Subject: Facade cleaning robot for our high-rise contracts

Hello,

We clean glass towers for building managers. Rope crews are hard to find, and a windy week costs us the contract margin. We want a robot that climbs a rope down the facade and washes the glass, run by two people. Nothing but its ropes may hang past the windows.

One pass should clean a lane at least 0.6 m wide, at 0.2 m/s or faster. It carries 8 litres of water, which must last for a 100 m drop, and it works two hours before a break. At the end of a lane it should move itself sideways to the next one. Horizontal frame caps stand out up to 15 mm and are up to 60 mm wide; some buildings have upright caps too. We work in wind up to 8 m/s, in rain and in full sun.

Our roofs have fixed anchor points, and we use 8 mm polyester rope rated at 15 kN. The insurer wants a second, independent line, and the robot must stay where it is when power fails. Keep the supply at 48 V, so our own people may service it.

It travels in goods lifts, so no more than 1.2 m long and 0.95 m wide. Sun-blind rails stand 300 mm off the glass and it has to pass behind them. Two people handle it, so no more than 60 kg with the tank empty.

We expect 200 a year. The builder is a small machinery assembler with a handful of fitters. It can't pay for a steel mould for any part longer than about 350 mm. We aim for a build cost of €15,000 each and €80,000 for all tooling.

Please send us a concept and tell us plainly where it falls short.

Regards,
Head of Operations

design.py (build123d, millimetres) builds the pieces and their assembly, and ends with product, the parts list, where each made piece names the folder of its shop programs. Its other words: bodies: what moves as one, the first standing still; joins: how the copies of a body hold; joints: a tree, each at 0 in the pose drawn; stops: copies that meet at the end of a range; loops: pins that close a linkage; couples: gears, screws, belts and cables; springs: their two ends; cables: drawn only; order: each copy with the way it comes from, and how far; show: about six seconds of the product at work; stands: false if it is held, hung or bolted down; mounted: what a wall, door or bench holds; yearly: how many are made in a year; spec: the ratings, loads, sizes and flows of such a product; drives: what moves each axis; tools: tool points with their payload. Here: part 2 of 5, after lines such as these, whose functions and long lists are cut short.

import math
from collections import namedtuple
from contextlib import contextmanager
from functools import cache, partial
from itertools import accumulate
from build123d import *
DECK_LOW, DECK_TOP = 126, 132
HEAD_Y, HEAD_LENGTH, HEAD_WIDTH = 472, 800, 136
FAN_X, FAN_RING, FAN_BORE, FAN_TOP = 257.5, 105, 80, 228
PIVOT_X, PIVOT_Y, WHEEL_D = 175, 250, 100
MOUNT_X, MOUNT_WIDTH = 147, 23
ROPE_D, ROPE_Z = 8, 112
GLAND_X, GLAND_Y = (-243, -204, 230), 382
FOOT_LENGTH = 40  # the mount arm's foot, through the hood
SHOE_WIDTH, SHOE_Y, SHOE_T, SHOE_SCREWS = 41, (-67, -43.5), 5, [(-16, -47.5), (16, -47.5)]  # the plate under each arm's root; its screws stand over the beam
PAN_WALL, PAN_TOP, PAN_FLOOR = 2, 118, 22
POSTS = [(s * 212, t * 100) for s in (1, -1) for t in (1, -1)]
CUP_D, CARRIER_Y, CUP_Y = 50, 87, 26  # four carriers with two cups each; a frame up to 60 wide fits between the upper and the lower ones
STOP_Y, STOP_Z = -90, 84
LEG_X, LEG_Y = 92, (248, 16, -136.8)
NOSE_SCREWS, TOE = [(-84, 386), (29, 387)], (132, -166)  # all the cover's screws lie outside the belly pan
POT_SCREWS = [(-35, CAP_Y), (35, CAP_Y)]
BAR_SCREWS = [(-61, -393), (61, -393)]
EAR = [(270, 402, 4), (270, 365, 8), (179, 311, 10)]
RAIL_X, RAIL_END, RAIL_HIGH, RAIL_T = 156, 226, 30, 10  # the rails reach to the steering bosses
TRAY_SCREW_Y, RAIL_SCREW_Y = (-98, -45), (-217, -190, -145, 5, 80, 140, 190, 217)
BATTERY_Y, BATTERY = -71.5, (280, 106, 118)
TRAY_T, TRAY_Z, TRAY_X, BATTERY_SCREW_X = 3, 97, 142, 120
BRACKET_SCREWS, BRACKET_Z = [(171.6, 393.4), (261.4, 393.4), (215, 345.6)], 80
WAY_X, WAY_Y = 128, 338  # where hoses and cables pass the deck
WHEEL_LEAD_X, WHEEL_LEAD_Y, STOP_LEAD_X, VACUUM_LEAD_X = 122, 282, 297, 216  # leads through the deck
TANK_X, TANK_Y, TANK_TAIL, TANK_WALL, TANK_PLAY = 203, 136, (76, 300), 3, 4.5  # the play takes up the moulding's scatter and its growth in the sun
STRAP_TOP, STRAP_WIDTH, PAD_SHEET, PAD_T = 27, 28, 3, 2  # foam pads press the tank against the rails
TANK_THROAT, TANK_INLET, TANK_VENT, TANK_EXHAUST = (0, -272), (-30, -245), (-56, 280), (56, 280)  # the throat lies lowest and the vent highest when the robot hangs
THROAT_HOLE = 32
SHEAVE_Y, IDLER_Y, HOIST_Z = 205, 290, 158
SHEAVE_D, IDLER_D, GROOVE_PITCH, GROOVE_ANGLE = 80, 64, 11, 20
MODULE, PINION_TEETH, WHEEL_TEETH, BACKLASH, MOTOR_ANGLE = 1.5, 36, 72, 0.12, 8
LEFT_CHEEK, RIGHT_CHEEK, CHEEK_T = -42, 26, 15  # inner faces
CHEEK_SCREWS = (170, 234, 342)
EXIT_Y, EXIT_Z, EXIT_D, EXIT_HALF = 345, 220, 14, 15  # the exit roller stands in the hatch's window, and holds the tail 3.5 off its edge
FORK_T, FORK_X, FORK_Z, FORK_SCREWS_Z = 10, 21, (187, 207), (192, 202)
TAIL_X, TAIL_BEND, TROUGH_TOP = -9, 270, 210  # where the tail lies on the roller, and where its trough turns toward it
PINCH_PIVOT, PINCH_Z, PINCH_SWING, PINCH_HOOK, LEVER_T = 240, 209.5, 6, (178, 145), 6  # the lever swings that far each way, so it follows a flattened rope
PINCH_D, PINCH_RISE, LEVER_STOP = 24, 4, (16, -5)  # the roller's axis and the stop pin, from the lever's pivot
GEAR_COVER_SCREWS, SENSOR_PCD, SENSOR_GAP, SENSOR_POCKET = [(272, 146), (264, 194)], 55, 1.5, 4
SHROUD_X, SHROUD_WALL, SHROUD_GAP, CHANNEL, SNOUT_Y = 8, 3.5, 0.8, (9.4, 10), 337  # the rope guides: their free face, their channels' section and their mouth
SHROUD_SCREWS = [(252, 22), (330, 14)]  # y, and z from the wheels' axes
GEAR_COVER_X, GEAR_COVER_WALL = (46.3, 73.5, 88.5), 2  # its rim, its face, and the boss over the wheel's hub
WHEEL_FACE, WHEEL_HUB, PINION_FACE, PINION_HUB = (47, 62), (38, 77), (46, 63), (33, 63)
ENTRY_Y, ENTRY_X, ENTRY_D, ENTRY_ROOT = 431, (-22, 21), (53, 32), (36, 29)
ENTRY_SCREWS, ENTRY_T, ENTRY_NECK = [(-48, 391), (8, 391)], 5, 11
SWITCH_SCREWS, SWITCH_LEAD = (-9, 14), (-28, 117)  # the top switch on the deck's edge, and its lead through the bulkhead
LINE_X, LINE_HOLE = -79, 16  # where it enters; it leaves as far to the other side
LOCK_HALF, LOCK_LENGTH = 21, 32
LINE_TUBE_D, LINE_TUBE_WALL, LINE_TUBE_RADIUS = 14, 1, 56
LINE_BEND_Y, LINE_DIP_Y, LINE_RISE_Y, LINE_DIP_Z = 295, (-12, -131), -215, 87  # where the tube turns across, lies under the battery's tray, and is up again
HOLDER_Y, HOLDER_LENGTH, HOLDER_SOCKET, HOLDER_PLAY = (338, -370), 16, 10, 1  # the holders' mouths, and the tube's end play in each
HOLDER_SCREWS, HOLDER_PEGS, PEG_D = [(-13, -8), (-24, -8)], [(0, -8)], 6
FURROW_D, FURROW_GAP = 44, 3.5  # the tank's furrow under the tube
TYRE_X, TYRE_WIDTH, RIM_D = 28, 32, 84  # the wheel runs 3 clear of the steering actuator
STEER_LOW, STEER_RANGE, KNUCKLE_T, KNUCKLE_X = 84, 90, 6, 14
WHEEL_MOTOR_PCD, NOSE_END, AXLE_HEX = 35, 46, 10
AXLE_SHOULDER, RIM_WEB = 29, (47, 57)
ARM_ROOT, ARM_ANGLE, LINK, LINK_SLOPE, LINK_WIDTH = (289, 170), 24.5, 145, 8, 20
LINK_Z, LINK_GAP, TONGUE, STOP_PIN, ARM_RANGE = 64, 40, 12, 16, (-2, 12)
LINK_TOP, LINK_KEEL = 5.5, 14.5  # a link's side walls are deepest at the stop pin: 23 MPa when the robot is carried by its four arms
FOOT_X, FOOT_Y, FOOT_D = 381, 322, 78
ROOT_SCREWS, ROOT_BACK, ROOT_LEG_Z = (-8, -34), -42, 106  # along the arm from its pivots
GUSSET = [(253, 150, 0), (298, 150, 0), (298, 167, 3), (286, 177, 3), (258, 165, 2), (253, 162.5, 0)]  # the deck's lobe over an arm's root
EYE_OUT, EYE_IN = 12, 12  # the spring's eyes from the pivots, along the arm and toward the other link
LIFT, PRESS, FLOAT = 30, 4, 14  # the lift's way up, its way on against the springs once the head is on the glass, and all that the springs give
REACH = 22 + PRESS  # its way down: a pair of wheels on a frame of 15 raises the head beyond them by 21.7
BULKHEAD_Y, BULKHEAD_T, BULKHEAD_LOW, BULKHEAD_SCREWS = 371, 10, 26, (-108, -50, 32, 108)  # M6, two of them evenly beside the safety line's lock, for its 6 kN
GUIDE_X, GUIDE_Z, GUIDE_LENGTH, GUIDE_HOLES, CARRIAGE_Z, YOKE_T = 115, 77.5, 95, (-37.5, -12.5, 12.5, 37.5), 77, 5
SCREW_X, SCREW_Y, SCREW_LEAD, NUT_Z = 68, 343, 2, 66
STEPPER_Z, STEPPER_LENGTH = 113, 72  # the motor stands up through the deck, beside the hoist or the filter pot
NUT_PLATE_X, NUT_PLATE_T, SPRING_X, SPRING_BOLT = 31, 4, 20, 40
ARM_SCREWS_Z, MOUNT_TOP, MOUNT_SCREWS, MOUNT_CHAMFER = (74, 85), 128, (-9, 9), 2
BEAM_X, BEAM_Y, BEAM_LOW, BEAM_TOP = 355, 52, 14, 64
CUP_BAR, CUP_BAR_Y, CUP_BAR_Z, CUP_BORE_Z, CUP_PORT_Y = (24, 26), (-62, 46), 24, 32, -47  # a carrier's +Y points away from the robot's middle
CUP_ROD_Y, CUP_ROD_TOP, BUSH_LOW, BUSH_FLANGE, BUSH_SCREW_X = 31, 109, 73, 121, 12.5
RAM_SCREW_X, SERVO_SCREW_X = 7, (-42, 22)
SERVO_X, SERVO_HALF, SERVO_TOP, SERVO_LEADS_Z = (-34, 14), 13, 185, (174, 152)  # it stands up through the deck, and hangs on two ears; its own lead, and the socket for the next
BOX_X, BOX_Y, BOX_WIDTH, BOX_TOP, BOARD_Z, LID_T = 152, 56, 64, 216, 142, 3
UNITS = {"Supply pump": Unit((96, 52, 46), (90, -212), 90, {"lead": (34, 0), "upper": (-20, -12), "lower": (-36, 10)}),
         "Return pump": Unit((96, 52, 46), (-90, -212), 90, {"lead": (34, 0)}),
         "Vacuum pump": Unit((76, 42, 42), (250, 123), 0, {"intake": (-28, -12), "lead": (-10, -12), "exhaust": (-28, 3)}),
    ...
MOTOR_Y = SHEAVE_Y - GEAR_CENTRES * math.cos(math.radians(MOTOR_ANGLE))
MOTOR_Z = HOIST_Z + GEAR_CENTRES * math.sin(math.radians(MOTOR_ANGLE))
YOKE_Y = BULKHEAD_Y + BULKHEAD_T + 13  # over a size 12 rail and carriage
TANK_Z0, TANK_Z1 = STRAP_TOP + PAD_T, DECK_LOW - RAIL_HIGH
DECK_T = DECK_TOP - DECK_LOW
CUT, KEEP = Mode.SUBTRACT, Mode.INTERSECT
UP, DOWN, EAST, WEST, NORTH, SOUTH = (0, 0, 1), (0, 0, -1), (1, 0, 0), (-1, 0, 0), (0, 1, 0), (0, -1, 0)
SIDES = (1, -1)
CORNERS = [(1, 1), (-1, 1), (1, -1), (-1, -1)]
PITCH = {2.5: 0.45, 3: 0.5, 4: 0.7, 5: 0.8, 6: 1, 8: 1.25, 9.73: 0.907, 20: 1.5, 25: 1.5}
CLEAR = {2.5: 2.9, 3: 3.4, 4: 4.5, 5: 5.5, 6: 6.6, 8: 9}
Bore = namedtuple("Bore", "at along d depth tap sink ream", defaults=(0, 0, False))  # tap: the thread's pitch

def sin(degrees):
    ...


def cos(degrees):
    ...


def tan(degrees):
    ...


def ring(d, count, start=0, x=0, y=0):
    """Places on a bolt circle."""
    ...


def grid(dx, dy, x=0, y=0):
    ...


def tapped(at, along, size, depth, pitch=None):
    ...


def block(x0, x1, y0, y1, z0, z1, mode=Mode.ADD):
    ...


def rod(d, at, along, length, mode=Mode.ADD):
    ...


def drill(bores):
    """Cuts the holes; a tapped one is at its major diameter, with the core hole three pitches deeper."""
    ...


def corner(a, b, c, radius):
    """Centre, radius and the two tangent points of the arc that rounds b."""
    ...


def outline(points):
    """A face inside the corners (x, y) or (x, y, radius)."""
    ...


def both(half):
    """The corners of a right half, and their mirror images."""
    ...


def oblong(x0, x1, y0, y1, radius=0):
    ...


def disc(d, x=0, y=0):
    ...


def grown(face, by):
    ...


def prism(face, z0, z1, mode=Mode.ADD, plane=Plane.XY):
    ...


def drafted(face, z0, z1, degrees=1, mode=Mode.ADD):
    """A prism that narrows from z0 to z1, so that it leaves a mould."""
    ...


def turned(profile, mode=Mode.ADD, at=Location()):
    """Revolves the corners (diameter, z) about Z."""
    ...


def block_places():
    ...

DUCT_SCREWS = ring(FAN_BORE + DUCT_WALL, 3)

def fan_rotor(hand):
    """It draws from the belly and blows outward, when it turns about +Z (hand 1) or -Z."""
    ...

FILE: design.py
def make_left_fan_rotor():
    return fan_rotor(-1)


# ================================================================ deck and frame
def mirrored(spots):
    return [(s * x, t * y) for x, y in spots for s, t in CORNERS]


def unit_place(name):
    return Pos(*UNITS[name].at, DECK_TOP) * Rot(0, 0, UNITS[name].turn)


def carrier_place(s, t):
    return Pos(s * FAN_X, t * CARRIER_Y) * Rot(0, 0, 90 - 90 * t)


def servo_place(s, t):
    return Pos(s * FAN_X, t * CARRIER_Y) * Rot(0, 0, 90 - 90 * s)


def holder_place(t):
    """At the mouth of the safety line's upper (1) or lower (-1) tube holder; +Y points away from the tube."""
    return Pos(t * LINE_X, HOLDER_Y[t < 0]) * Rot(0, 0, 90 - 90 * t)


def holder_spots(spots):
    return [tuple((holder_place(t) * Pos(x, y)).position)[:2] for t in SIDES for x, y in spots]


def servo_plan(gap=0):
    return oblong(SERVO_X[0] - gap, SERVO_X[1] + gap, -SERVO_HALF - gap, SERVO_HALF + gap, 4 + gap)


def unit_feet(name):
    return [tuple((unit_place(name) * Pos(s * (UNITS[name].size[0] / 2 + 6), 0)).position)[:2] for s in SIDES]


CHEEK_SPOTS = [(x, y) for x in (LEFT_CHEEK - CHEEK_T / 2, RIGHT_CHEEK + CHEEK_T / 2) for y in CHEEK_SCREWS]
STEER_SPOTS = [p for x, y in mirrored([(PIVOT_X, PIVOT_Y)]) for p in ring(36, 4, 45, x, y)]
BULKHEAD_SPOTS = [(t * x, t * (BULKHEAD_Y + BULKHEAD_T / 2)) for t in SIDES for x in BULKHEAD_SCREWS]
TRAY_SPOTS, RAIL_SPOTS = ([(s * RAIL_X, y) for s in SIDES for y in row] for row in (TRAY_SCREW_Y, RAIL_SCREW_Y))
DUCT_SPOTS = [(x + s * FAN_X, y) for s in SIDES for x, y in DUCT_SCREWS]
COVER_SPOTS = [(s * x, y) for x, y in ((LEG_X, LEG_Y[0]), TOE) for s in SIDES] + NOSE_SCREWS
SHELL_SPOTS = [tuple(p.position)[:2] for p in block_places()]
BOX_FEET = [(s * (BOX_X + 7), BOX_Y) for s in SIDES]
GLANDS = [(x, t * GLAND_Y) for t in SIDES for x in GLAND_X]
ROOT_SPOTS = mirrored([(ARM_ROOT[0] + y * sin(ARM_ANGLE), ARM_ROOT[1] + y * cos(ARM_ANGLE)) for y in ROOT_SCREWS])
SERVO_SPOTS = mirrored([(FAN_X + x, CARRIER_Y) for x in SERVO_SCREW_X])
ROD_SPOTS = mirrored([(FAN_X, CARRIER_Y + t * CUP_ROD_Y) for t in SIDES])
BUSH_SPOTS = [(x + s * BUSH_SCREW_X, y) for x, y in ROD_SPOTS for s in SIDES]
DECK_END = EAR[0][1]
TUBE_GROMMETS = mirrored([(VACUUM_LEAD_X, CARRIER_Y + CUP_PORT_Y)]) + [TANK_INLET, TANK_EXHAUST]
DECK_GROMMETS = mirrored([(WHEEL_LEAD_X, WHEEL_LEAD_Y)]) + [(STOP_LEAD_X, STOP_Y)]


def deck_face():
    half = EAR + [(179, 262), (167.5, 262), (172, 166, 65), (332, 158, 45), (332, -158, 45), (171, -161, 61), (165, -262), (179, -262)] + [(x, -y, r) for x, y, r in EAR[::-1]]
    bosses = [outline([(s * x, t * y, r) for x, y, r in ((160, 287, 0), (PIVOT_X + 25, 268, 22), (PIVOT_X + 25, 234, 22), (160, 209, 0))]) for s, t in CORNERS]
    bosses += [outline([(s * x, t * y, r) for x, y, r in GUSSET]) for s, t in CORNERS]
    plate = outline(both(half)).fuse(*bosses, *[disc(13, x, y) for x, y in mirrored([(180, 286)])]).clean()
    # openings
    holes = [oblong(-TRAY_X - 7, TRAY_X + 7, BATTERY_Y - 55, BATTERY_Y + 55, 3), oblong(LEFT_CHEEK - 0.5, RIGHT_CHEEK - 0.5, 160, BULKHEAD_Y + 0.2, 2), oblong(44, 75, 148, 262, 3)]
    holes += [disc(FAN_BORE - 4, s * FAN_X) for s in SIDES] + [oblong(x - 18, x + 18, y - 22, y + 22, 12) for x, y in mirrored([(WAY_X, WAY_Y)])]
    holes += [disc(16, x, y) for x, y in TUBE_GROMMETS] + [disc(17, *TANK_THROAT)]
    holes += [disc(12, x, y) for x, y in DECK_GROMMETS] + [oblong(-140, -66, 96, 150, 10)]
    holes += [servo_place(s, t) * servo_plan(0.5) for s, t in CORNERS] + [Pos(t * SCREW_X, t * SCREW_Y) * oblong(-22, 22, -22, 22, 4) for t in SIDES]
    holes += [Pos(LINE_X, BULKHEAD_Y) * oblong(-LOCK_HALF - 1, LOCK_HALF + 1, -LOCK_LENGTH - 1, 0.2, 1)]  # the safety line's lock
    return plate.cut(*holes).face()


def deck_bores():
    def through(spots, size, sink=0):
        return [Bore((x, y, DECK_TOP), DOWN, size, DECK_T + 2, sink=sink) for x, y in spots]

    def threads(spots, size):
        return [tapped((x, y, DECK_TOP), DOWN, size, DECK_T + 2 * PITCH[size]) for x, y in spots]

    feet = [p for name in UNITS for p in unit_feet(name)]
    sunk_screws = through(STEER_SPOTS, CLEAR[3], 6.8) + through(SERVO_SPOTS, CLEAR[4], 9.1) + through(POSTS + RAIL_SPOTS, CLEAR[5], 11.3) + through(BULKHEAD_SPOTS + ROOT_SPOTS, CLEAR[6], 13.6)
    plain_screws = through(DUCT_SPOTS, CLEAR[3]) + through(COVER_SPOTS + SHELL_SPOTS + POT_SCREWS + holder_spots(HOLDER_SCREWS), CLEAR[4]) + through(TRAY_SPOTS, CLEAR[5]) + through(CHEEK_SPOTS, CLEAR[6])
    pilots = through([(s * LEG_X, LEG_Y[1]) for s in SIDES], 8.5) + through(ROD_SPOTS, 14) + through(holder_spots(HOLDER_PEGS), PEG_D)
    switch = [tapped((x, DECK_END, DECK_LOW + DECK_T / 2), SOUTH, 2.5, 7) for x in SWITCH_SCREWS]
    return sunk_screws + plain_screws + pilots + switch + threads(feet + BOX_FEET + BUSH_SPOTS + mirrored(BRACKET_SCREWS), 4) + threads(BAR_SCREWS + ENTRY_SCREWS, 5) + threads(GLANDS, 20)


def make_deck():
    with BuildPart() as deck:
        prism(deck_face(), DECK_LOW, DECK_TOP)
        drill(deck_bores())
    return deck.part


def rail_bores():
    return [tapped((y, DECK_LOW, RAIL_T / 2), SOUTH, 5, 13) for y in TRAY_SCREW_Y + RAIL_SCREW_Y]


def rail_face():
    """It carries the cups' pull to the wheels. The tank stands on its lower hook when the robot hangs."""
    hook, back = TANK_Z1 - 22, TANK_Y + TANK_PLAY + 6.5

    def end(face):
        return [(face, TANK_Z1, 2), (face, hook, 2), (back, hook, 2), (back, TANK_Z1, 2), (185, TANK_Z1, 20), (RAIL_END, TANK_Z1 + 10, 3), (RAIL_END, DECK_LOW, 1)]

    return outline(end(TANK_Y + TANK_PLAY) + [(-y, z, r) for y, z, r in end(TANK_Y)[::-1]])


def make_rail():
    return flat(rail_face(), RAIL_T, rail_bores())


def post_bores():
    return [tapped((0, 0, STRAP_TOP), UP, 5, 14), tapped((0, 0, DECK_LOW), DOWN, 5, 14)]


def make_post():
    with BuildPart() as post:
        rod(12, (0, 0, STRAP_TOP), UP, DECK_LOW - STRAP_TOP)
        drill(post_bores())
    return post.part


def strap_face():
    x = POSTS[0][0]
    return oblong(-x - 9, x + 9, -STRAP_WIDTH / 2, STRAP_WIDTH / 2, 6).cut(disc(CLEAR[5], x), disc(CLEAR[5], -x)).face()


def make_tank_strap():
    with BuildPart() as strap:
        prism(strap_face(), PAN_FLOOR + PAN_WALL, STRAP_TOP)
    return strap.part


def pad_face():
    return oblong(10 - TANK_X, TANK_X - 10, -STRAP_WIDTH / 2, STRAP_WIDTH / 2, 3)


def make_tank_pad():
    return flat(pad_face(), PAD_SHEET)


def tray_bores():
    return [Bore((s * BATTERY_SCREW_X, 0, TRAY_Z + TRAY_T), DOWN, 5.4, 5) for s in SIDES] + [Bore((s * RAIL_X, y - BATTERY_Y, DECK_TOP + TRAY_T), DOWN, CLEAR[5], 5) for s in SIDES for y in TRAY_SCREW_Y]


TRAY_LIP, TRAY_WIDTH = 168, 104


def make_battery_tray():
    t = TRAY_T
    section = [(TRAY_X + t, TRAY_Z, 2 * t), (TRAY_X + t, DECK_TOP, t), (TRAY_LIP, DECK_TOP), (TRAY_LIP, DECK_TOP + t), (TRAY_X, DECK_TOP + t, 2 * t), (TRAY_X, TRAY_Z + t, t)]
    with BuildPart() as tray:
        prism(outline(both(section)), -TRAY_WIDTH / 2, TRAY_WIDTH / 2, plane=Plane.XZ)
        drill(tray_bores())
    return tray.part


def bracket_plan():
    return outline([(164, 401, 4), (269, 401, 4), (269, 365.6, 8), (222, 338, 8), (164, 338, 4)])


def bracket_notch():
    """The hoses' way in."""
    return Solid.extrude(Plane.YZ.offset(160) * outline([(342, DECK_LOW), (345, BRACKET_Z + 6, 4), (381, BRACKET_Z + 6, 4), (384, DECK_LOW)]), (9, 0, 0))


def corner_bracket(notch=True):
    with BuildPart() as part:
        drafted(bracket_plan(), DECK_LOW, BRACKET_Z)
        chamfer(part.faces().sort_by(Axis.Z)[0].edges(), 1.5)
        drafted(grown(bracket_plan(), -2.5), DECK_LOW, BRACKET_Z + 2.5, mode=CUT)
        for x, y in BRACKET_SCREWS:
            turned([(0, BRACKET_Z + 1.6), (12.6, BRACKET_Z + 1.6), (11.6, DECK_LOW), (0, DECK_LOW)], at=Pos(x, y))
            turned([(0, BRACKET_Z), (8.6, BRACKET_Z), (7.6, DECK_LOW - 3), (CLEAR[4], DECK_LOW - 3), (CLEAR[4], DECK_LOW), (0, DECK_LOW)], CUT, Pos(x, y))
        if notch:
            add(bracket_notch(), mode=CUT)
    return part.part


def make_right_corner_bracket():
    return corner_bracket()


def make_left_corner_bracket():
    return mirror(corner_bracket(), Plane.YZ)


@cache
def tank_form(wall=0):
    x, y, (tail, end) = TANK_X - wall, TANK_Y - wall, TANK_TAIL
    with BuildPart() as form:
        upper = [(tail - wall, end - wall, 24 - wall), (tail - wall, y, 20 + wall), (x, y, 20 - wall)]
        plan = upper + [(a, -b, radius) for a, b, radius in upper[::-1]]
        prism(outline(both(plan)), TANK_Z0 + wall, TANK_Z1 - wall)
        dip = Pos(0, 0, (FURROW_D - LINE_TUBE_D) / 2 - FURROW_GAP) * Wire(line_tube_path()[2:7])
        sweep(Plane(dip @ 0, z_dir=dip % 0) * disc(FURROW_D + 2 * wall), dip, mode=CUT)  # the furrow for the safety line's tube
        fillet(form.faces().sort_by(Axis.Z)[0].edges() + form.faces().sort_by(Axis.Z)[-1].edges(), 8 - wall)
        radius, half = 40 + wall, TANK_Y + wall - 6
        bead = [(0, -half), (2 * radius, -half, radius - 0.5), (2 * radius, half, radius - 0.5), (0, half)]
        for at in (-120, -60, 0, 60, 120):  # beads that stiffen the wide faces
            for z in (TANK_Z0 - 37, TANK_Z1 + 37):
                if at or z < TANK_Z0:  # the furrow takes the place of one
                    turned(bead, CUT, Pos(at, 0, z) * Rot(90, 0, 0))
    return form.part


def tank_bores():
    return [Bore((*at, TANK_Z1 + 1), DOWN, d, 8) for at, d in ((TANK_THROAT, THROAT_HOLE), (TANK_INLET, 12), (TANK_VENT, 12), (TANK_EXHAUST, 12))]


def make_tank():
    with BuildPart() as tank:
        add(tank_form())
        add(tank_form(TANK_WALL), mode=CUT)
        drill(tank_bores())
    return tank.part


# ================================================================ hoist
def shafting(profile, bores=(), seats=(), keyway=None):
    """A turned piece with its holes, its key seats (width, from, to, floor) and the keyway in its bore (width, to)."""
    with BuildPart() as part:
        turned(profile)
        drill(bores)
        for width, z0, z1, floor in seats:
            prism(oblong(-width / 2, width / 2, z0, z1, width / 2 - 0.001), floor, 30, CUT, Plane.YZ)
        if keyway:
            block(0, keyway[1], -keyway[0] / 2, keyway[0] / 2, -200, 200, CUT)
    return part.part


def grooves(pitch_d, places):
    """V grooves in a rim, from high z to low."""
    outside, root = pitch_d + 4, pitch_d - 10
    mouth, floor = ((ROPE_D / 2 / sin(GROOVE_ANGLE) + (d - pitch_d) / 2) * tan(GROOVE_ANGLE) for d in (outside, root))
    return [p for z in places for p in ((outside, z + mouth), (root, z + floor), (root, z - floor), (outside, z - mouth))]


GROOVES = [-k * GROOVE_PITCH for k in range(4)]
IDLER_GROOVES = [x - GROOVE_PITCH / 2 for x in GROOVES[:-1]]  # midway, so that each strand leans 3.7 degrees
IDLER_X1, IDLER_X0 = IDLER_GROOVES[0] + 7, IDLER_GROOVES[-1] - 7 - SENSOR_POCKET
IDLER_WEB = (IDLER_X0 + 12, IDLER_X1 - 12)  # between its two 6004 bearings, which carry the pull of six strands
SHEAVE = [(21, 7), (SHEAVE_D + 3, 7), (SHEAVE_D + 4, 6.5), *grooves(SHEAVE_D, GROOVES), (SHEAVE_D + 4, -39.5), (SHEAVE_D + 3, -40), (26, -40), (26, LEFT_CHEEK), (21, LEFT_CHEEK), (20, LEFT_CHEEK + 0.5), (20, 6.5)]

IDLER = [(43, IDLER_X1), (IDLER_D + 3, IDLER_X1), (IDLER_D + 4, IDLER_X1 - 0.5), *grooves(IDLER_D, IDLER_GROOVES), (IDLER_D + 4, IDLER_X0 + 0.5), (IDLER_D + 3, IDLER_X0), (43, IDLER_X0),
         (41.98, IDLER_X0 + 0.5), (41.98, IDLER_WEB[0]), (36, IDLER_WEB[0]), (36, IDLER_WEB[1]), (41.98, IDLER_WEB[1]), (41.98, IDLER_X1 - 0.5)]
IDLER_BORES = [Bore((x, y, IDLER_X0), UP, 8, SENSOR_POCKET) for x, y in ring(SENSOR_PCD, 6)]  # the travel sensor counts them
SHAFT_END = WHEEL_HUB[1] - 0.2
HOIST_SHAFT = [(0, SHAFT_END), (19, SHAFT_END), (20.01, SHAFT_END - 0.5), (20.01, RIGHT_CHEEK), (25, RIGHT_CHEEK), (25, 7), (20.01, 7), (20.01, -53.5), (19, -54), (0, -54)]
HOIST_SHAFT_BORES = [tapped((0, 0, SHAFT_END), DOWN, 6, 14)]
HOIST_KEY_SEATS = [(6, -32, 0, 6.5), (6, 42, 74, 6.5)]  # 83 MPa on the flanks at 54 N m, 169 at the peak
IDLER_PIN = [(0, 31), (19, 31), (19.98, 30.5), (19.98, RIGHT_CHEEK), (25, RIGHT_CHEEK), (25, IDLER_X1), (19.98, IDLER_X1), (19.98, -46.5), (19, -47), (0, -47)]
EXIT_END = [(5.2, EXIT_HALF), (EXIT_D + 5, EXIT_HALF), (EXIT_D + 6, EXIT_HALF - 0.5), (EXIT_D + 6, EXIT_HALF - 2), (EXIT_D, EXIT_HALF - 2)]
EXIT_ROLLER = EXIT_END + [p for z in range(10, -11, -5) for p in ((EXIT_D, z + 1), (EXIT_D - 1, z + 1), (EXIT_D - 1, z - 1), (EXIT_D, z - 1))] + [(d, -z) for d, z in EXIT_END[::-1]]
FORK_BORES = [Bore((-FORK_X, EXIT_Z, FORK_T / 2), EAST, 5, 2 * FORK_X + 2, ream=True)] + [tapped((x, z, FORK_T / 2), along, 4, 12) for x, along in ((LEFT_CHEEK, EAST), (RIGHT_CHEEK, WEST)) for z in FORK_SCREWS_Z]
TAIL_RISE = EXIT_Z - (EXIT_D + ROPE_D) / 2 - HOIST_Z - SHEAVE_D / 2
TAIL = Plane((0, SHEAVE_Y, HOIST_Z + SHEAVE_D / 2), EAST, (0, -TAIL_RISE, EXIT_Y - SHEAVE_Y))  # from the top of the sheave to the underside of the roller
PINCH_ROLLER = [(8.1, -27.5), (14, -27.5), (14, -29.5), (PINCH_D - 1, -29.5), (PINCH_D, -30), (PINCH_D, -36), (PINCH_D - 1, -36.5), (14, -36.5), (14, -57.3), (8.1, -57.3)]  # it fits into the last groove
WHEEL_TIP, PINION_TIP = MODULE * (WHEEL_TEETH + 2), MODULE * (PINION_TEETH + 2)
GEAR_BLANK = [(21, WHEEL_HUB[1]), (33, WHEEL_HUB[1]), (34, WHEEL_HUB[1] - 0.5), (34, WHEEL_FACE[1]), (WHEEL_TIP, WHEEL_FACE[1]), (WHEEL_TIP, WHEEL_FACE[0]), (34, WHEEL_FACE[0]), (34, WHEEL_HUB[0] + 2),
              (26, WHEEL_HUB[0] + 2), (26, WHEEL_HUB[0]), (21, WHEEL_HUB[0]), (20, WHEEL_HUB[0] + 0.5), (20, WHEEL_HUB[1] - 0.5)]
GEAR_BORES = [Bore((x, y, WHEEL_FACE[1]), DOWN, 22, 17) for x, y in ring(64, 6, 30)]
PINION_BLANK = [(15, PINION_HUB[1]), (PINION_TIP, PINION_FACE[1]), (PINION_TIP, PINION_FACE[0]), (28, PINION_FACE[0]), (28, PINION_HUB[0] + 0.5), (27, PINION_HUB[0]),
                (15, PINION_HUB[0]), (14, PINION_HUB[0] + 0.5), (14, PINION_HUB[1] - 0.5)]
KEYWAY_20, KEYWAY_14 = (6, 12.8), (5, 9.3)  # DIN 6885


def make_sheave():
    return shafting(SHEAVE, keyway=KEYWAY_20)


def make_idler():
    return shafting(IDLER, IDLER_BORES)


def make_hoist_shaft():
    return shafting(HOIST_SHAFT, HOIST_SHAFT_BORES, HOIST_KEY_SEATS)


def make_idler_pin():
    return shafting(IDLER_PIN)


def make_exit_roller():
    return shafting(EXIT_ROLLER)


def fork_face():
    (low, high), ear, top = FORK_Z, EXIT_HALF + 0.5, EXIT_Z + 5
    return outline([(LEFT_CHEEK, high, 1), (LEFT_CHEEK, low, 1), (RIGHT_CHEEK, low, 1), (RIGHT_CHEEK, high, 1), *both([(FORK_X, high, 1), (FORK_X, top, 2), (ear, top, 2), (ear, high - 5, 2)])])


def make_exit_fork():
    return flat(fork_face(), FORK_T, FORK_BORES)


def make_pinch_roller():
    return shafting(PINCH_ROLLER)


def gear(blank, teeth, keyway, bores=()):
    pitch, edges = MODULE * teeth / 2, []
    base = pitch * cos(20)

    def flank(r, way, k):
        roll = math.acos(min(base / r, 1))
        half = (math.pi * MODULE / 2 - BACKLASH) / (2 * pitch) + tan(20) - math.radians(20) - math.tan(roll) + roll
        return Vector(r, 0).rotate(Axis.Z, k * 360 / teeth + way * math.degrees(half))

    root, middle, tip = pitch - 1.25 * MODULE, pitch - 0.2 * MODULE, pitch + MODULE + 0.05
    for k in range(teeth):
        edges += [Edge.make_three_point_arc(*(flank(r, -1, k) for r in (root, middle, tip))), Edge.make_line(flank(tip, -1, k), flank(tip, 1, k)),
                  Edge.make_three_point_arc(*(flank(r, 1, k) for r in (tip, middle, root))), Edge.make_line(flank(root, 1, k), flank(root, -1, k + 1))]
    with BuildPart() as part:
        add(shafting(blank, bores, keyway=keyway))
        prism(Face(Wire(edges)), 30, 80, KEEP)
    return part.part


def make_gear_wheel():
    return gear(GEAR_BLANK, WHEEL_TEETH, KEYWAY_20, GEAR_BORES)


def make_pinion():
    return gear(PINION_BLANK, PINION_TEETH, KEYWAY_14)


def play(radius, swing, pin):
    """A hole in which a pin at that radius stops after that swing."""
    return round(pin + 2 * 2 * radius * sin(swing / 4), 2)


def cheek_face(side):
    front = [(MOTOR_Y - 35, DECK_TOP, 2), (MOTOR_Y - 35, MOTOR_Z + 35, 8), (215, MOTOR_Z + 35, 20)] if side > 0 else [(160, DECK_TOP, 2), (160, 199, 14), (218, 199, 8)]
    return outline(front + [(228, 218, 8), (270, 218, 8), (300, 214, 20), (352, 214, 8), (352, DECK_TOP, 2)])


def cheek_seats(side):
    """Name, diameter, y, z and depth from the inner face."""
    seats = [("6004 bearing seat", 41.98, SHEAVE_Y, HOIST_Z, 12), ("shaft's way", 36, SHEAVE_Y, HOIST_Z, CHEEK_T), ("idler pin's seat", 20, IDLER_Y, HOIST_Z, 5.2)]
    return seats + [("gearbox pilot", 50, MOTOR_Y, MOTOR_Z, CHEEK_T)] * (side > 0)


def lead_in(name, d):
    """The mouth of a bore that something is fitted into."""
    return d + 1 if name.split()[-1] in ("seat", "pilot", "recess") else 0


def shroud_screws(half):
    return [(y, HOIST_Z + half * z) for y, z in SHROUD_SCREWS]


STOP_PIN_AT = (PINCH_PIVOT + LEVER_STOP[0], PINCH_Z + LEVER_STOP[1])


def cheek_bores(side):
    x, out = RIGHT_CHEEK if side > 0 else LEFT_CHEEK, (side, 0, 0)
    bores = [Bore((x, EXIT_Y, z), out, CLEAR[4], CHEEK_T + 1) for z in FORK_SCREWS_Z] + [tapped((x + side * CHEEK_T / 2, y, DECK_TOP), UP, 6, 13) for y in CHEEK_SCREWS]
    if side > 0:
        return bores + [Bore((x, y, z), out, CLEAR[5], CHEEK_T + 1) for y, z in ring(70, 4, 45, MOTOR_Y, MOTOR_Z)] + [tapped((x + CHEEK_T, y, z), WEST, 4, 10) for y, z in GEAR_COVER_SCREWS]
    bores += [tapped((x, IDLER_Y - SENSOR_PCD / 2, HOIST_Z), out, 8, CHEEK_T + 3, pitch=1)]  # M8 x 1 sensor, IEC 60947-5-2
    bores += [Bore((x, y, z), out, CLEAR[4], CHEEK_T + 1) for half in SIDES for y, z in shroud_screws(half)]
    return bores + [tapped((x, PINCH_PIVOT, PINCH_Z), out, 6, CHEEK_T + 2)] + [Bore((x - CHEEK_T, y, z), EAST, 4, CHEEK_T + 1, sink=4.8, ream=True) for y, z in (STOP_PIN_AT, PINCH_HOOK)]


def cheek(side):
    x = RIGHT_CHEEK if side > 0 else LEFT_CHEEK
    with BuildPart() as part:
        prism(cheek_face(side), x, x + side * CHEEK_T, plane=Plane.YZ)
        drill([Bore((x, y, z), (side, 0, 0), d, depth, sink=lead_in(name, d)) for name, d, y, z, depth in cheek_seats(side)])
        drill(cheek_bores(side))
    return part.part


def make_right_cheek():
    return cheek(1)


def make_left_cheek():
    return cheek(-1)


def gear_cover_face(gap):
    return disc(WHEEL_TIP + 2 * gap, SHEAVE_Y, HOIST_Z).fuse(disc(PINION_TIP + 2 * gap, MOTOR_Y, MOTOR_Z)).clean().face()


def make_gear_cover():
    (start, end, boss), cheek_x = GEAR_COVER_X, RIGHT_CHEEK + CHEEK_T
    with BuildPart() as cover:
        prism(gear_cover_face(2 + GEAR_COVER_WALL), start, end, plane=Plane.YZ)
        rod(40 + 2 * GEAR_COVER_WALL, (end, SHEAVE_Y, HOIST_Z), EAST, boss - end)
        for y, z in GEAR_COVER_SCREWS:
            rod(10, (cheek_x, y, z), EAST, 9)
            prism(oblong(y - 20, y, z - 5, z + 5), start, cheek_x + 9, plane=Plane.YZ)
        prism(gear_cover_face(2), start, end - GEAR_COVER_WALL, CUT, Plane.YZ)
        rod(40, (start, SHEAVE_Y, HOIST_Z), EAST, boss - GEAR_COVER_WALL - start, CUT)
        drill([Bore((cheek_x, y, z), EAST, CLEAR[4], 9) for y, z in GEAR_COVER_SCREWS])
    return cover.part


def channel(start, end, wall=0):
    """The rope's way from one point to another along Y; with wall, the stock round it."""
    x, z = CHANNEL[0] / 2 + wall, CHANNEL[1] / 2 + wall
    return Solid.extrude(Plane(start, EAST, SOUTH) * oblong(-x, x, -z, z), Vector(end) - start)


def rope_guide(half):
    """The upper (1) or lower (-1) half of the shroud round sheave and idler. A rope's end that is pushed in at the snout while the hoist turns
    follows its channels from groove to groove, is lifted out of each by a rib, and comes out under the top hatch."""
    wheels = ((SHEAVE_Y, SHEAVE_D, GROOVES, 90), (IDLER_Y, IDLER_D, IDLER_GROOVES, -90))
    big, small = (d / 2 + CHANNEL[1] / 2 + SHROUD_WALL for d in (SHEAVE_D, IDLER_D))
    on_sheave, on_idler = HOIST_Z + half * SHEAVE_D / 2, HOIST_Z + half * IDLER_D / 2
    inlet = (GROOVES[0], SHEAVE_Y, on_sheave), (GROOVES[0], SNOUT_Y, ROPE_Z)
    with BuildPart() as guide:
        rod(2 * big, (LEFT_CHEEK, SHEAVE_Y, HOIST_Z), EAST, SHROUD_X - LEFT_CHEEK)
        rod(2 * small, (LEFT_CHEEK, IDLER_Y, HOIST_Z), EAST, SHROUD_X - LEFT_CHEEK)
        prism(outline([(SHEAVE_Y, HOIST_Z - big), (IDLER_Y, HOIST_Z - small), (IDLER_Y, HOIST_Z + small), (SHEAVE_Y, HOIST_Z + big)]), LEFT_CHEEK, SHROUD_X, plane=Plane.YZ)
        rod(10, (LEFT_CHEEK, *shroud_screws(half)[1]), EAST, 24)
        if half > 0:
            prism(oblong(LEFT_CHEEK, GROOVES[-1] + 18, 228, IDLER_Y + 6, 2), on_idler, TROUGH_TOP)  # the walls of the tail's trough
        else:
            add(channel(*inlet, wall=2.5))
        block(-50, 50, 100, 400, HOIST_Z + half * 0.1, HOIST_Z + half * 70, KEEP)
        for y, d, places, start in wheels:
            axis = Plane((0, y, HOIST_Z), NORTH, EAST).location
            outside, tip = d + 4 + 2 * SHROUD_GAP, d - 8
            mouth, nose = ((ROPE_D / 2 - SHROUD_GAP) / cos(GROOVE_ANGLE) + (size - d) / 2 * tan(GROOVE_ANGLE) for size in (outside, tip))
            turned([(0, 50), (outside, 50), *[p for x in places for p in ((outside, x + mouth), (tip, x + nose), (tip, x - nose), (outside, x - mouth))], (outside, -50), (0, -50)], CUT, axis)
            for x in places:
                section = oblong((d - CHANNEL[1]) / 2, (d + CHANNEL[1]) / 2, x - CHANNEL[0] / 2, x + CHANNEL[0] / 2)
                revolve(axis * Rot(0, 0, start) * (Plane.XZ * section), Axis.Z.located(axis), 180, mode=CUT)
        for x, to in zip(GROOVES[half < 0:], IDLER_GROOVES):
            add(channel((x, SHEAVE_Y, on_sheave), (to, IDLER_Y, on_idler)), mode=CUT)
        if half > 0:
            (left, right), far = (GROOVES[-1] - s * CHANNEL[0] / 2 for s in SIDES), EXIT_Y - SHEAVE_Y
            prism(outline([(left, -2), (right, -2), (right, TAIL_BEND - SHEAVE_Y, 150), (TAIL_X + CHANNEL[0] / 2, far), (left, far)]), -CHANNEL[1] / 2, 25, CUT, TAIL)
            prism(oblong(SHEAVE_Y - 14, SHEAVE_Y + 14, on_sheave - 3, 230), -50, GROOVES[-1] + CHANNEL[0] / 2, CUT, Plane.YZ)  # the pinch roller
            rod(15, (-50, SHEAVE_Y, PINCH_Z), EAST, 30, CUT)  # and its screw's head
            block(IDLER_GROOVES[-1] - 1.5, IDLER_GROOVES[-1] + 1.5, SHEAVE_Y, 230, on_sheave - 4, 230, CUT)  # no wall where the last strand passes under the tail
        else:
            add(channel(*inlet), mode=CUT)
            add(channel((GROOVES[1] + 2, SHEAVE_Y, on_sheave), (IDLER_GROOVES[0], IDLER_Y, on_idler)), mode=CUT)  # nor where the first one passes over the inlet
        drill([Bore((LEFT_CHEEK, y, z), EAST, 3.3, 20) for y, z in shroud_screws(half)])
    return guide.part


def make_upper_rope_guide():
    return rope_guide(1)


def make_lower_rope_guide():
    return rope_guide(-1)


def flat(face, thickness, bores=()):
    with BuildPart() as part:
        prism(face, 0, thickness)
        drill(bores)
    return part.part


def lever_face():
    """The pinch lever; its pivot is the origin and its roller lies toward -X."""
    stop, end = disc(play(math.hypot(*LEVER_STOP), 2 * PINCH_SWING, 4), *LEVER_STOP), PINCH_HOOK[0] - PINCH_PIVOT - 7
    return outline([(end, -6, 5), (-12, -6, 6), (12, -14, 6), (24, -14, 6), (24, 3, 6), (0, 9, 20), (SHEAVE_Y - PINCH_PIVOT, PINCH_RISE + 8, 20), (end, 6, 5)]).cut(stop).face()


LEVER_BORES = [Bore((0, 0, LEVER_T), DOWN, 8.1, 8), tapped((SHEAVE_Y - PINCH_PIVOT, PINCH_RISE, LEVER_T), DOWN, 6, 8), Bore((PINCH_HOOK[0] - PINCH_PIVOT, 0, LEVER_T), DOWN, 4, 8, ream=True)]
ENTRY_BORES = [Bore((x, y, ENTRY_T), DOWN, CLEAR[5], 7) for x, y in ENTRY_SCREWS] + [Bore((x, ENTRY_Y, ENTRY_T), DOWN, 6.1, 7) for x in ENTRY_X]


def make_pinch_lever():
    return flat(lever_face(), LEVER_T, LEVER_BORES)


def entry_bracket_face():
    (a, b), top, low = ENTRY_X, ENTRY_Y + ENTRY_NECK / 2, ENTRY_Y - ENTRY_NECK / 2
    return outline([(-56, 383, 2), (-56, 398, 4), (a - 9, ENTRY_Y + 9, 8), (a + 8, ENTRY_Y + 9, 6), (a + 12, top, 3), (b - 9, top, 2), (b - 5, ENTRY_Y + 7.5, 3), (b + 7.5, ENTRY_Y + 7.5, 6),
                    (b + 7.5, ENTRY_Y - 7.5, 6), (b - 5, ENTRY_Y - 7.5, 3), (b - 9, low, 2), (a + 14, low, 1), (8, 409, 2), (22, 409, 2), (22, 383, 2), (-2, 383, 2), (-2, 398, 4), (a, 420, 2), (-40, 398, 4), (-40, 383, 2)])


def make_entry_bracket():
    return flat(entry_bracket_face(), ENTRY_T, ENTRY_BORES)


def entry_roller(k):
    d, root = ENTRY_D[k], ENTRY_ROOT[k]
    flank = (d - root) / 2 * tan(10)
    return [(8.1, 8.5), (14, 8.5), (14, 8), (d - 1, 8), (d, 7.5), (d, 4.2 + flank), (root, 4.2), (root, -4.2), (d, -4.2 - flank), (d, -7.5), (d - 1, -8), (14, -8), (14, -10.5), (8.1, -10.5)]


def make_large_entry_roller():
    return shafting(entry_roller(0))


def make_small_entry_roller():
    return shafting(entry_roller(1))


# ================================================================ safety line's tube and its holders
def line_bends():
    """The corners of the safety line's way, from the top down."""
    heights = [(LINE_BEND_Y, ROPE_Z), *[(y, LINE_DIP_Z) for y in LINE_DIP_Y], (LINE_RISE_Y, ROPE_Z), (-LINE_BEND_Y, ROPE_Z)]
    return [Vector(LINE_X * y / LINE_BEND_Y, y, z) for y, z in heights]


def line_tube_path():
    """Straights and bends in turn, from socket to socket."""
    top, bottom = ((holder_place(t) * Pos(0, HOLDER_SOCKET - HOLDER_LENGTH - HOLDER_PLAY, ROPE_Z)).position for t in SIDES)
    spots, edges, last = [top, *line_bends(), bottom], [], top
    for a, b, c in zip(spots, spots[1:], spots[2:]):
        centre, radius, start, end = corner(a, b, c, LINE_TUBE_RADIUS)
        edges += [Edge.make_line(last, start), Edge.make_three_point_arc(start, centre + (b - centre).normalized() * radius, end)]
        last = end
    return edges + [Edge.make_line(last, bottom)]


def make_line_tube():
    path = line_tube_path()
    with BuildPart() as tube:
        with BuildSketch(Plane(path[0] @ 0, EAST, SOUTH)):
            Circle(LINE_TUBE_D / 2)
            Circle(LINE_TUBE_D / 2 - LINE_TUBE_WALL, mode=CUT)
        sweep(path=Wire(path))
    return tube.part


def make_tube_holder():
    """Its bell mouth leads the line in or out, and its throat keeps the line off the tube's cut edge."""
    socket, bore, throat, floor = LINE_TUBE_D + 0.4, LINE_TUBE_D - 2 * LINE_TUBE_WALL, ROPE_D + 3, HOLDER_LENGTH - HOLDER_SOCKET
    with BuildPart() as holder:
        prism(outline([(12, DECK_LOW, 1), (12, ROPE_Z - 11, 8), (-30, ROPE_Z - 11, 8), (-30, DECK_LOW, 1)]), 0, HOLDER_LENGTH, plane=Plane.XZ)
        for x, y in HOLDER_PEGS:
            turned([(0, 0), (PEG_D - 0.3, 0), (PEG_D - 0.3, 4), (PEG_D - 2, 5), (0, 5)], at=Pos(x, y, DECK_LOW))
        turned([(0, 0), (throat + 6, 0), (throat, 3, 3), (bore, floor), (socket, floor), (socket, HOLDER_LENGTH - 1), (socket + 2, HOLDER_LENGTH), (0, HOLDER_LENGTH)], CUT, Pos(0, 0, ROPE_Z) * Rot(90, 0, 0))
        drill([Bore((x, y, DECK_LOW), DOWN, 3.3, 14) for x, y in HOLDER_SCREWS])
    return holder.part


# ================================================================ wheel units; z is the distance from the steering axis along the axle
def angle_bar(size, bores):
    """A length of angle (leg along X, leg along Y, wall, length), its corner on the Z axis."""
    w, h, wall, length = size
    with BuildPart() as part:
        prism(outline([(0, 0), (w, 0), (w, wall), (wall, wall), (wall, h), (0, h)]), -length / 2, length / 2)
        drill(bores)
    return part.part


AXLE_DROP = STEER_LOW - WHEEL_D / 2
KNUCKLE = (30, 60, KNUCKLE_T, 44)
KNUCKLE_BORES = ([Bore((0, AXLE_DROP, 0), EAST, 25, 8, sink=26, ream=True), Bore((KNUCKLE_X, 0, 0), NORTH, 6, 8, sink=6.8, ream=True)] + [Bore((-1, y, z), EAST, CLEAR[3], 9) for y, z in ring(WHEEL_MOTOR_PCD, 4, 45, AXLE_DROP)]
                 + [Bore((x, -1, z), NORTH, CLEAR[3], 9) for x, z in ring(20, 3, 0, KNUCKLE_X)])
SPACER = (AXLE_SHOULDER + 5, NOSE_END - 5)  # between the bearings: the wheel's screw clamps rim, inner rings and spacer to the axle's shoulder
AXLE_END = RIM_WEB[1] - 0.2
AXLE_HOUSING = [(21.6, NOSE_END), (26, NOSE_END), (27, NOSE_END - 0.5), (27, 19), (43, 19), (44, 18.5), (44, KNUCKLE_X), (24.98, KNUCKLE_X), (24.98, 8.6), (24.2, 8.2), (22, 8.2), (22, 28), (20.99, 28.5),
                (20.99, SPACER[0]), (18.5, SPACER[0]), (18.5, SPACER[1]), (20.99, SPACER[1]), (20.99, NOSE_END - 0.3)]
AXLE_HOUSING_BORES = [Bore((x, y, 19), DOWN, CLEAR[3], 6) for x, y in ring(WHEEL_MOTOR_PCD, 4, 45)]
AXLE = [(0, AXLE_END), (9, AXLE_END), (11.4, AXLE_END - 1.2), (11.4, NOSE_END), (12.01, NOSE_END - 0.3), (12.01, AXLE_SHOULDER), (14.5, AXLE_SHOULDER), (14.5, 28.5), (17, 28), (17, 13.5), (16, 13), (0, 13)]
AXLE_BORES = [Bore((0, 0, 13), UP, 8, 15, ream=True), tapped((0, 0, AXLE_END), DOWN, 4, 10)]
AXLE_KEY_SEAT = [(3, 9, 27.5, 3)]  # a slot through the socket's wall takes the motor shaft's key
HEX_START, HEX_PLAY = NOSE_END + 0.6, 0.04
RIM = [(78, TYRE_X + TYRE_WIDTH), (RIM_D - 1, TYRE_X + TYRE_WIDTH), (RIM_D, TYRE_X + TYRE_WIDTH - 0.5), (RIM_D, TYRE_X + 0.5), (RIM_D - 1, TYRE_X), (78, TYRE_X),
       (78, RIM_WEB[0]), (12, RIM_WEB[0]), (AXLE_HEX - 0.2, RIM_WEB[0] + 1.1), (AXLE_HEX - 0.2, RIM_WEB[1]), (78, RIM_WEB[1])]
RIM_BORES = [Bore((x, y, RIM_WEB[1]), DOWN, 18, 12) for x, y in ring(50, 6, 30)]
TYRE = [(RIM_D + 0.2, TYRE_X), (WHEEL_D, TYRE_X, 2), (WHEEL_D, TYRE_X + TYRE_WIDTH, 2), (RIM_D + 0.2, TYRE_X + TYRE_WIDTH)]


def make_knuckle():
    return angle_bar(KNUCKLE, KNUCKLE_BORES)


def make_axle_housing():
    return shafting(AXLE_HOUSING, AXLE_HOUSING_BORES)


def axle_hex(play=0):
    return outline(ring((AXLE_HEX - play) / cos(30), 6))


def make_axle():
    with BuildPart() as axle:
        add(shafting(AXLE, AXLE_BORES, AXLE_KEY_SEAT))
        prism(disc(14).cut(axle_hex(HEX_PLAY)).face(), HEX_START, RIM_WEB[1], CUT)
    return axle.part


def make_rim():
    with BuildPart() as rim:
        add(shafting(RIM, RIM_BORES))
        prism(axle_hex(), *RIM_WEB, CUT)
    return rim.part


def make_tyre():
    return shafting(TYRE)


HUB_CAP_BORES = [Bore((0, 0, TYRE_X + TYRE_WIDTH + 5), DOWN, 17, 4)]  # the wheel's screw and ring come out here


def hub_cap(bores=()):
    face = TYRE_X + TYRE_WIDTH
    return shafting([(0, face + 5), (72, face + 5, 3), (RIM_D, face + 0.8), (RIM_D, face), (77.8, face), (77.6, face - 2.7), (73.4, face - 2.7), (73, face + 1), (68, face + 3), (0, face + 3)], bores)


def make_hub_cap():
    return hub_cap(HUB_CAP_BORES)


# ================================================================ outriggers; in an arm's frame +Y runs out along it
ARM = Pos(*ARM_ROOT) * Rot(0, 0, -ARM_ANGLE)
TIP_Y, TIP_DROP = LINK * cos(LINK_SLOPE), LINK * sin(LINK_SLOPE)
ROOT_EYE, TIP_EYE = (EYE_OUT, LINK_Z + EYE_IN), (TIP_Y - EYE_OUT, LINK_Z + LINK_GAP - TIP_DROP - EYE_IN)
CLAMP_Z, CLAMP_LOW, CLAMP_TOP = 46, 36, 56
LINK_BORES = [Bore((-11, y, 0), EAST, 4, 22) for y in (0, STOP_PIN, LINK)]


def link_moulding():
    fork, top, keel = TONGUE / 2 + 0.5, LINK_TOP, LINK_KEEL
    side = outline([(-7, top, 5.4), (-7, -8, 6), (STOP_PIN - 6, -keel, 12), (STOP_PIN + 14, -keel, 40), (LINK - 20, -top, 40), (LINK + top, -top, 5.4), (LINK + top, top, 5.4)])
    with BuildPart() as link:
        for z in (top, -keel):
            drafted(oblong(-LINK_WIDTH / 2, LINK_WIDTH / 2, -9, LINK + 7), 0, z)
        prism(side, -LINK_WIDTH, LINK_WIDTH, KEEP, Plane.YZ)
        for y0, y1 in ((-12, STOP_PIN + 10.5), (LINK - 24, LINK + 10)):
            for z in (top, -keel):
                drafted(oblong(-fork, fork, y0, y1, 3), 0, z, -1, CUT)
        drafted(oblong(-fork, fork, STOP_PIN + 14, LINK - 27, 3), -keel, 2.5, mode=CUT)
        for y in (33, LINK - 33):
            drafted(disc(12, 0, y), top, top - 0.7, 10, CUT)
    return link.part


def make_link():
    with BuildPart() as link:
        add(link_moulding())
        drill(LINK_BORES)
    return link.part


def eye(y, z, way, length=10):
    """A lug for the spring's hook."""
    with BuildPart(mode=Mode.PRIVATE) as lug:
        prism(oblong(*sorted((y + way * 3, y - way * length)), z - 3.3, z + 3.3, 2.9), -2, 2, plane=Plane.YZ)
        fillet(lug.faces().filter_by(Axis.X).edges(), 1.5)
    add(lug.part)
    rod(2.5, (-3, y, z), EAST, 6, CUT)


POST_FRONT, PIVOTS_Z = 6, (LINK_Z, LINK_Z + LINK_GAP)
MID_SWING = sum(ARM_RANGE) / 2 - LINK_SLOPE
ROOT_BORES = ([Bore((0, z, TONGUE), DOWN, 4.2, TONGUE + 2) for z in PIVOTS_Z]
              + [Bore((STOP_PIN * cos(MID_SWING), z + STOP_PIN * sin(MID_SWING), TONGUE), DOWN, round(play(STOP_PIN, ARM_RANGE[1] - ARM_RANGE[0], 4), 1), TONGUE + 3) for z in PIVOTS_Z]
              + [tapped((y, DECK_LOW, TONGUE / 2), SOUTH, 6, 12) for y in ROOT_SCREWS] + [tapped((POST_FRONT, ROOT_EYE[1], TONGUE / 2), WEST, 4, 10)])


def root_face():
    """A post with a tongue for each link's stop pin."""
    (low, high), tip = PIVOTS_Z, STOP_PIN + 7.5
    return outline([(ROOT_BACK, DECK_LOW, 1), (ROOT_BACK, ROOT_LEG_Z, 3), (-12, ROOT_LEG_Z, 3), (-12, low - 9, 6), (tip, low - 9, 6), (tip, low + 6, 5), (POST_FRONT, low + 6, 1),
                    (POST_FRONT, high - 9, 2), (tip, high - 9, 6), (tip, high + 6, 5), (POST_FRONT, high + 6, 2), (POST_FRONT, DECK_LOW, 1)])


def make_arm_root():
    return flat(root_face(), TONGUE, ROOT_BORES)


def arm_tip():
    low = LINK_Z - TIP_DROP
    with BuildPart(mode=Mode.PRIVATE) as tongue:
        prism(outline([(TIP_Y - 6, CLAMP_LOW, 4), (TIP_Y + 22, CLAMP_LOW), (TIP_Y + 22, CLAMP_TOP), (TIP_Y + 7, low + LINK_GAP + 7, 5), (TIP_Y - 6, low + LINK_GAP + 7, 5)]), -TONGUE / 2, TONGUE / 2, plane=Plane.YZ)
        eye(*TIP_EYE, -1)
        drill([Bore((-10, TIP_Y, z), EAST, 4.3, 20) for z in (low, low + LINK_GAP)])
    with BuildPart() as tip:
        add(ARM * tongue.part)
        prism(outline([(FOOT_X - 38, FOOT_Y - 9, 2), (FOOT_X + 10, FOOT_Y - 9, 8), (FOOT_X + 10, FOOT_Y + 9, 8), (FOOT_X - 38, FOOT_Y + 9, 2)]), CLAMP_LOW, CLAMP_TOP)
        block(FOOT_X - 29, FOOT_X - 9, FOOT_Y - 3, FOOT_Y + 3, CLAMP_Z - 3, CLAMP_TOP + 20, CUT)
        block(FOOT_X - 29, FOOT_X - 25.6, FOOT_Y - 3.6, FOOT_Y + 3.6, CLAMP_Z - 4.2, CLAMP_TOP + 20, CUT)  # the wing screw's nut
        rod(10.2, (FOOT_X, FOOT_Y, CLAMP_LOW), UP, 30, CUT)
        rod(4.3, (FOOT_X - 38, FOOT_Y, CLAMP_Z), EAST, 35, CUT)
    return tip.part


def make_right_arm_tip():
    return arm_tip()


def make_left_arm_tip():
    return mirror(arm_tip(), Plane.YZ)


FOOT = [(0, 32), (34, 32), (36, 31), (36, 29), (54, 29), (56, 28), (56, 26), (FOOT_D - 4, 24), (FOOT_D, 22), (FOOT_D, 17), (30, 8), (23, 8), (21.91, 8.5), (21.91, 17), (0, 17)]  # the cone rides up a 15 mm frame
FOOT_BORES = [tapped((0, 0, 32), DOWN, 6, 17.5)]


def make_foot():
    return shafting(FOOT, FOOT_BORES)


# ================================================================ mount arms
RAIL_HOLES = [(s * GUIDE_X, GUIDE_Z + z) for s in SIDES for z in GUIDE_HOLES]  # on bulkhead and yoke, X runs the other way
CARRIAGE_HOLES = [p for s in SIDES for p in grid(20, 15, s * GUIDE_X, CARRIAGE_Z)]
STEPPER_ANGLE, NUT_ANGLE = (50, 15, 4, 70), (70, 35, 4, 54)
NUT_PLATE_Z, NUT_ANGLE_TOP, STEPPER_ANGLE_Z = NUT_Z - NUT_PLATE_T, NUT_Z + NUT_ANGLE[2], STEPPER_Z - STEPPER_ANGLE[2]
LOCK_HOLES, STEPPER_ANGLE_HOLES = [(-14, ROPE_Z), (14, ROPE_Z)], [(SCREW_X + s * 28, STEPPER_Z + 6) for s in SIDES]
NUT_ANGLE_HOLES = [(SCREW_X + s * SPRING_X, NUT_PLATE_Z - FLOAT - 3.5) for s in SIDES]  # these screws' heads meet the nut plate at the end of the float
STEPPER_ANGLE_BORES = ([Bore((BULKHEAD_Y - SCREW_Y, -1, 0), NORTH, 22.1, 7)] + [Bore((x, -1, z), NORTH, CLEAR[3], 7) for x, z in grid(31, 31, BULKHEAD_Y - SCREW_Y)]  # NEMA 17
                       + [Bore((-1, z - STEPPER_ANGLE_Z, x - SCREW_X), EAST, CLEAR[4], 7) for x, z in STEPPER_ANGLE_HOLES])
NUT_ANGLE_BORES = ([Bore((YOKE_Y - SCREW_Y, -1, x), NORTH, d, 7) for x, d in ((0, 23), (-SPRING_X, 6.1), (SPRING_X, 6.1))]
                   + [Bore((-1, NUT_ANGLE_TOP - z, x - SCREW_X), EAST, CLEAR[4], 7) for x, z in NUT_ANGLE_HOLES])

NUT_PLATE_BORES = [Bore((x, 0, NUT_PLATE_T), DOWN, d, 6) for x, d in ((0, 10.5), (-SPRING_X, 8.2), (SPRING_X, 8.2))] + [tapped((x, y, NUT_PLATE_T), DOWN, 3, 5) for x, y in ring(16, 4, 45)]
BULKHEAD_BORES = ([tapped((x, z, BULKHEAD_T), DOWN, 3, 11) for x, z in RAIL_HOLES] + [tapped((-x, z, BULKHEAD_T), DOWN, 4, 11.5) for x, z in STEPPER_ANGLE_HOLES]
                  + [Bore((x - at, z, BULKHEAD_T), DOWN, CLEAR[5], 12) for at in (0, LINE_X) for x, z in LOCK_HOLES] + [tapped((-x, DECK_LOW, BULKHEAD_T / 2), SOUTH, 6, 12) for x in BULKHEAD_SCREWS]
                  + [Bore((-SWITCH_LEAD[0], SWITCH_LEAD[1], BULKHEAD_T), DOWN, 10, 12), Bore((-LINE_X, ROPE_Z, BULKHEAD_T), DOWN, LINE_HOLE, 12, sink=LINE_HOLE + 2)])
YOKE_BORES = ([Bore((x, z, YOKE_T), DOWN, CLEAR[size], 7) for size, spots in ((3, CARRIAGE_HOLES), (5, [(s * MOUNT_X, z) for s in SIDES for z in ARM_SCREWS_Z])) for x, z in spots]
              + [tapped((-x, z, YOKE_T), DOWN, 4, 6.5) for x, z in NUT_ANGLE_HOLES])


def bulkhead_face():
    """Its window stops the nut plate at both ends of the lift, and the head at the top."""
    plate = outline(both([(130, DECK_LOW, 1), (130, BULKHEAD_LOW, 6)]))
    wide, narrow = NUT_PLATE_X + 1.5, NUT_ANGLE[3] / 2 + 1.5
    window = outline(both([(wide, NUT_PLATE_Z - REACH, 1), (wide, NUT_Z + LIFT, 1), (narrow, NUT_Z + LIFT, 0.5), (narrow, NUT_ANGLE_TOP + LIFT + 0.5, 1)]))
    return plate.cut(Pos(-SCREW_X, 0) * window, disc(12, 0, ROPE_Z), *[oblong(x - half, x + half, 38, 96, 10) for x, half in ((0, 24), (SCREW_X, 32))]).face()


def make_bulkhead():
    return flat(bulkhead_face(), BULKHEAD_T, BULKHEAD_BORES)


def yoke_face():
    """With the head lifted, its saddle stays under the working rope and the safety line."""
    return outline(both([(90, 70, 6), (98, 92, 3), (MOUNT_X + 12, 92, 3), (MOUNT_X + 12, 63, 3), (122, 63, 10), (100, NUT_ANGLE_TOP - NUT_ANGLE[1], 10)]))


def make_yoke():
    return flat(yoke_face(), YOKE_T, YOKE_BORES)


def make_stepper_angle():
    return angle_bar(STEPPER_ANGLE, STEPPER_ANGLE_BORES)


def make_nut_angle():
    return angle_bar(NUT_ANGLE, NUT_ANGLE_BORES)


def nut_plate_face():
    return oblong(-NUT_PLATE_X, NUT_PLATE_X, -15, YOKE_Y - SCREW_Y - NUT_ANGLE[2] - 1, 3)


def make_nut_plate():
    """The lift moves it; two springs draw the head onto it, so the head gives way when the robot pitches over a frame."""
    return flat(nut_plate_face(), NUT_PLATE_T, NUT_PLATE_BORES)


def mount_face():
    y, root = HEAD_Y, YOKE_Y + YOKE_T
    return outline([(root, BEAM_TOP + SHOE_T), (y - FOOT_LENGTH / 2 - 4, BEAM_TOP + SHOE_T, 4.2), (y - FOOT_LENGTH / 2, BEAM_TOP), (y + FOOT_LENGTH / 2, BEAM_TOP), (y + FOOT_LENGTH / 2, 74, 5), (522, 92, 8), (522, MOUNT_TOP, 12),
                    (430, MOUNT_TOP, 3), (404, 112, 3), (404, 97, 5), (root, 92)])


def mount_window():
    return outline([(424, 80, 6), (452, 80, 6), (452, 117, 6), (434, 117, 6), (424, 110, 6)])


MOUNT_RECESS = 5.5
MOUNT_BORES = [Bore((0, HEAD_Y + y, MOUNT_TOP - MOUNT_RECESS), DOWN, CLEAR[5], 60) for y in MOUNT_SCREWS] + [tapped((0, YOKE_Y + YOKE_T, z), NORTH, 5, 12.5) for z in ARM_SCREWS_Z]


def mount_recess():
    return oblong(-5.5, 5.5, HEAD_Y - 14.5, HEAD_Y + 14.5, 5.4)


def make_mount_arm():
    with BuildPart() as arm:
        prism(mount_face(), -MOUNT_WIDTH / 2, MOUNT_WIDTH / 2, plane=Plane.YZ)
        chamfer(arm.faces().filter_by(Axis.X).edges(), MOUNT_CHAMFER)
        prism(mount_window(), -MOUNT_WIDTH / 2, MOUNT_WIDTH / 2, CUT, Plane.YZ)
        prism(mount_recess(), MOUNT_TOP - MOUNT_RECESS, MOUNT_TOP, CUT)
        drill(MOUNT_BORES)
    return arm.part


SHOE_BORES = [Bore((x, y, SHOE_T), DOWN, CLEAR[3], SHOE_T + 2) for x, y in SHOE_SCREWS]


def shoe_face():
    return oblong(-SHOE_WIDTH / 2, SHOE_WIDTH / 2, *SHOE_Y, 2)


def make_arm_shoe():
    return flat(shoe_face(), SHOE_T, SHOE_BORES)
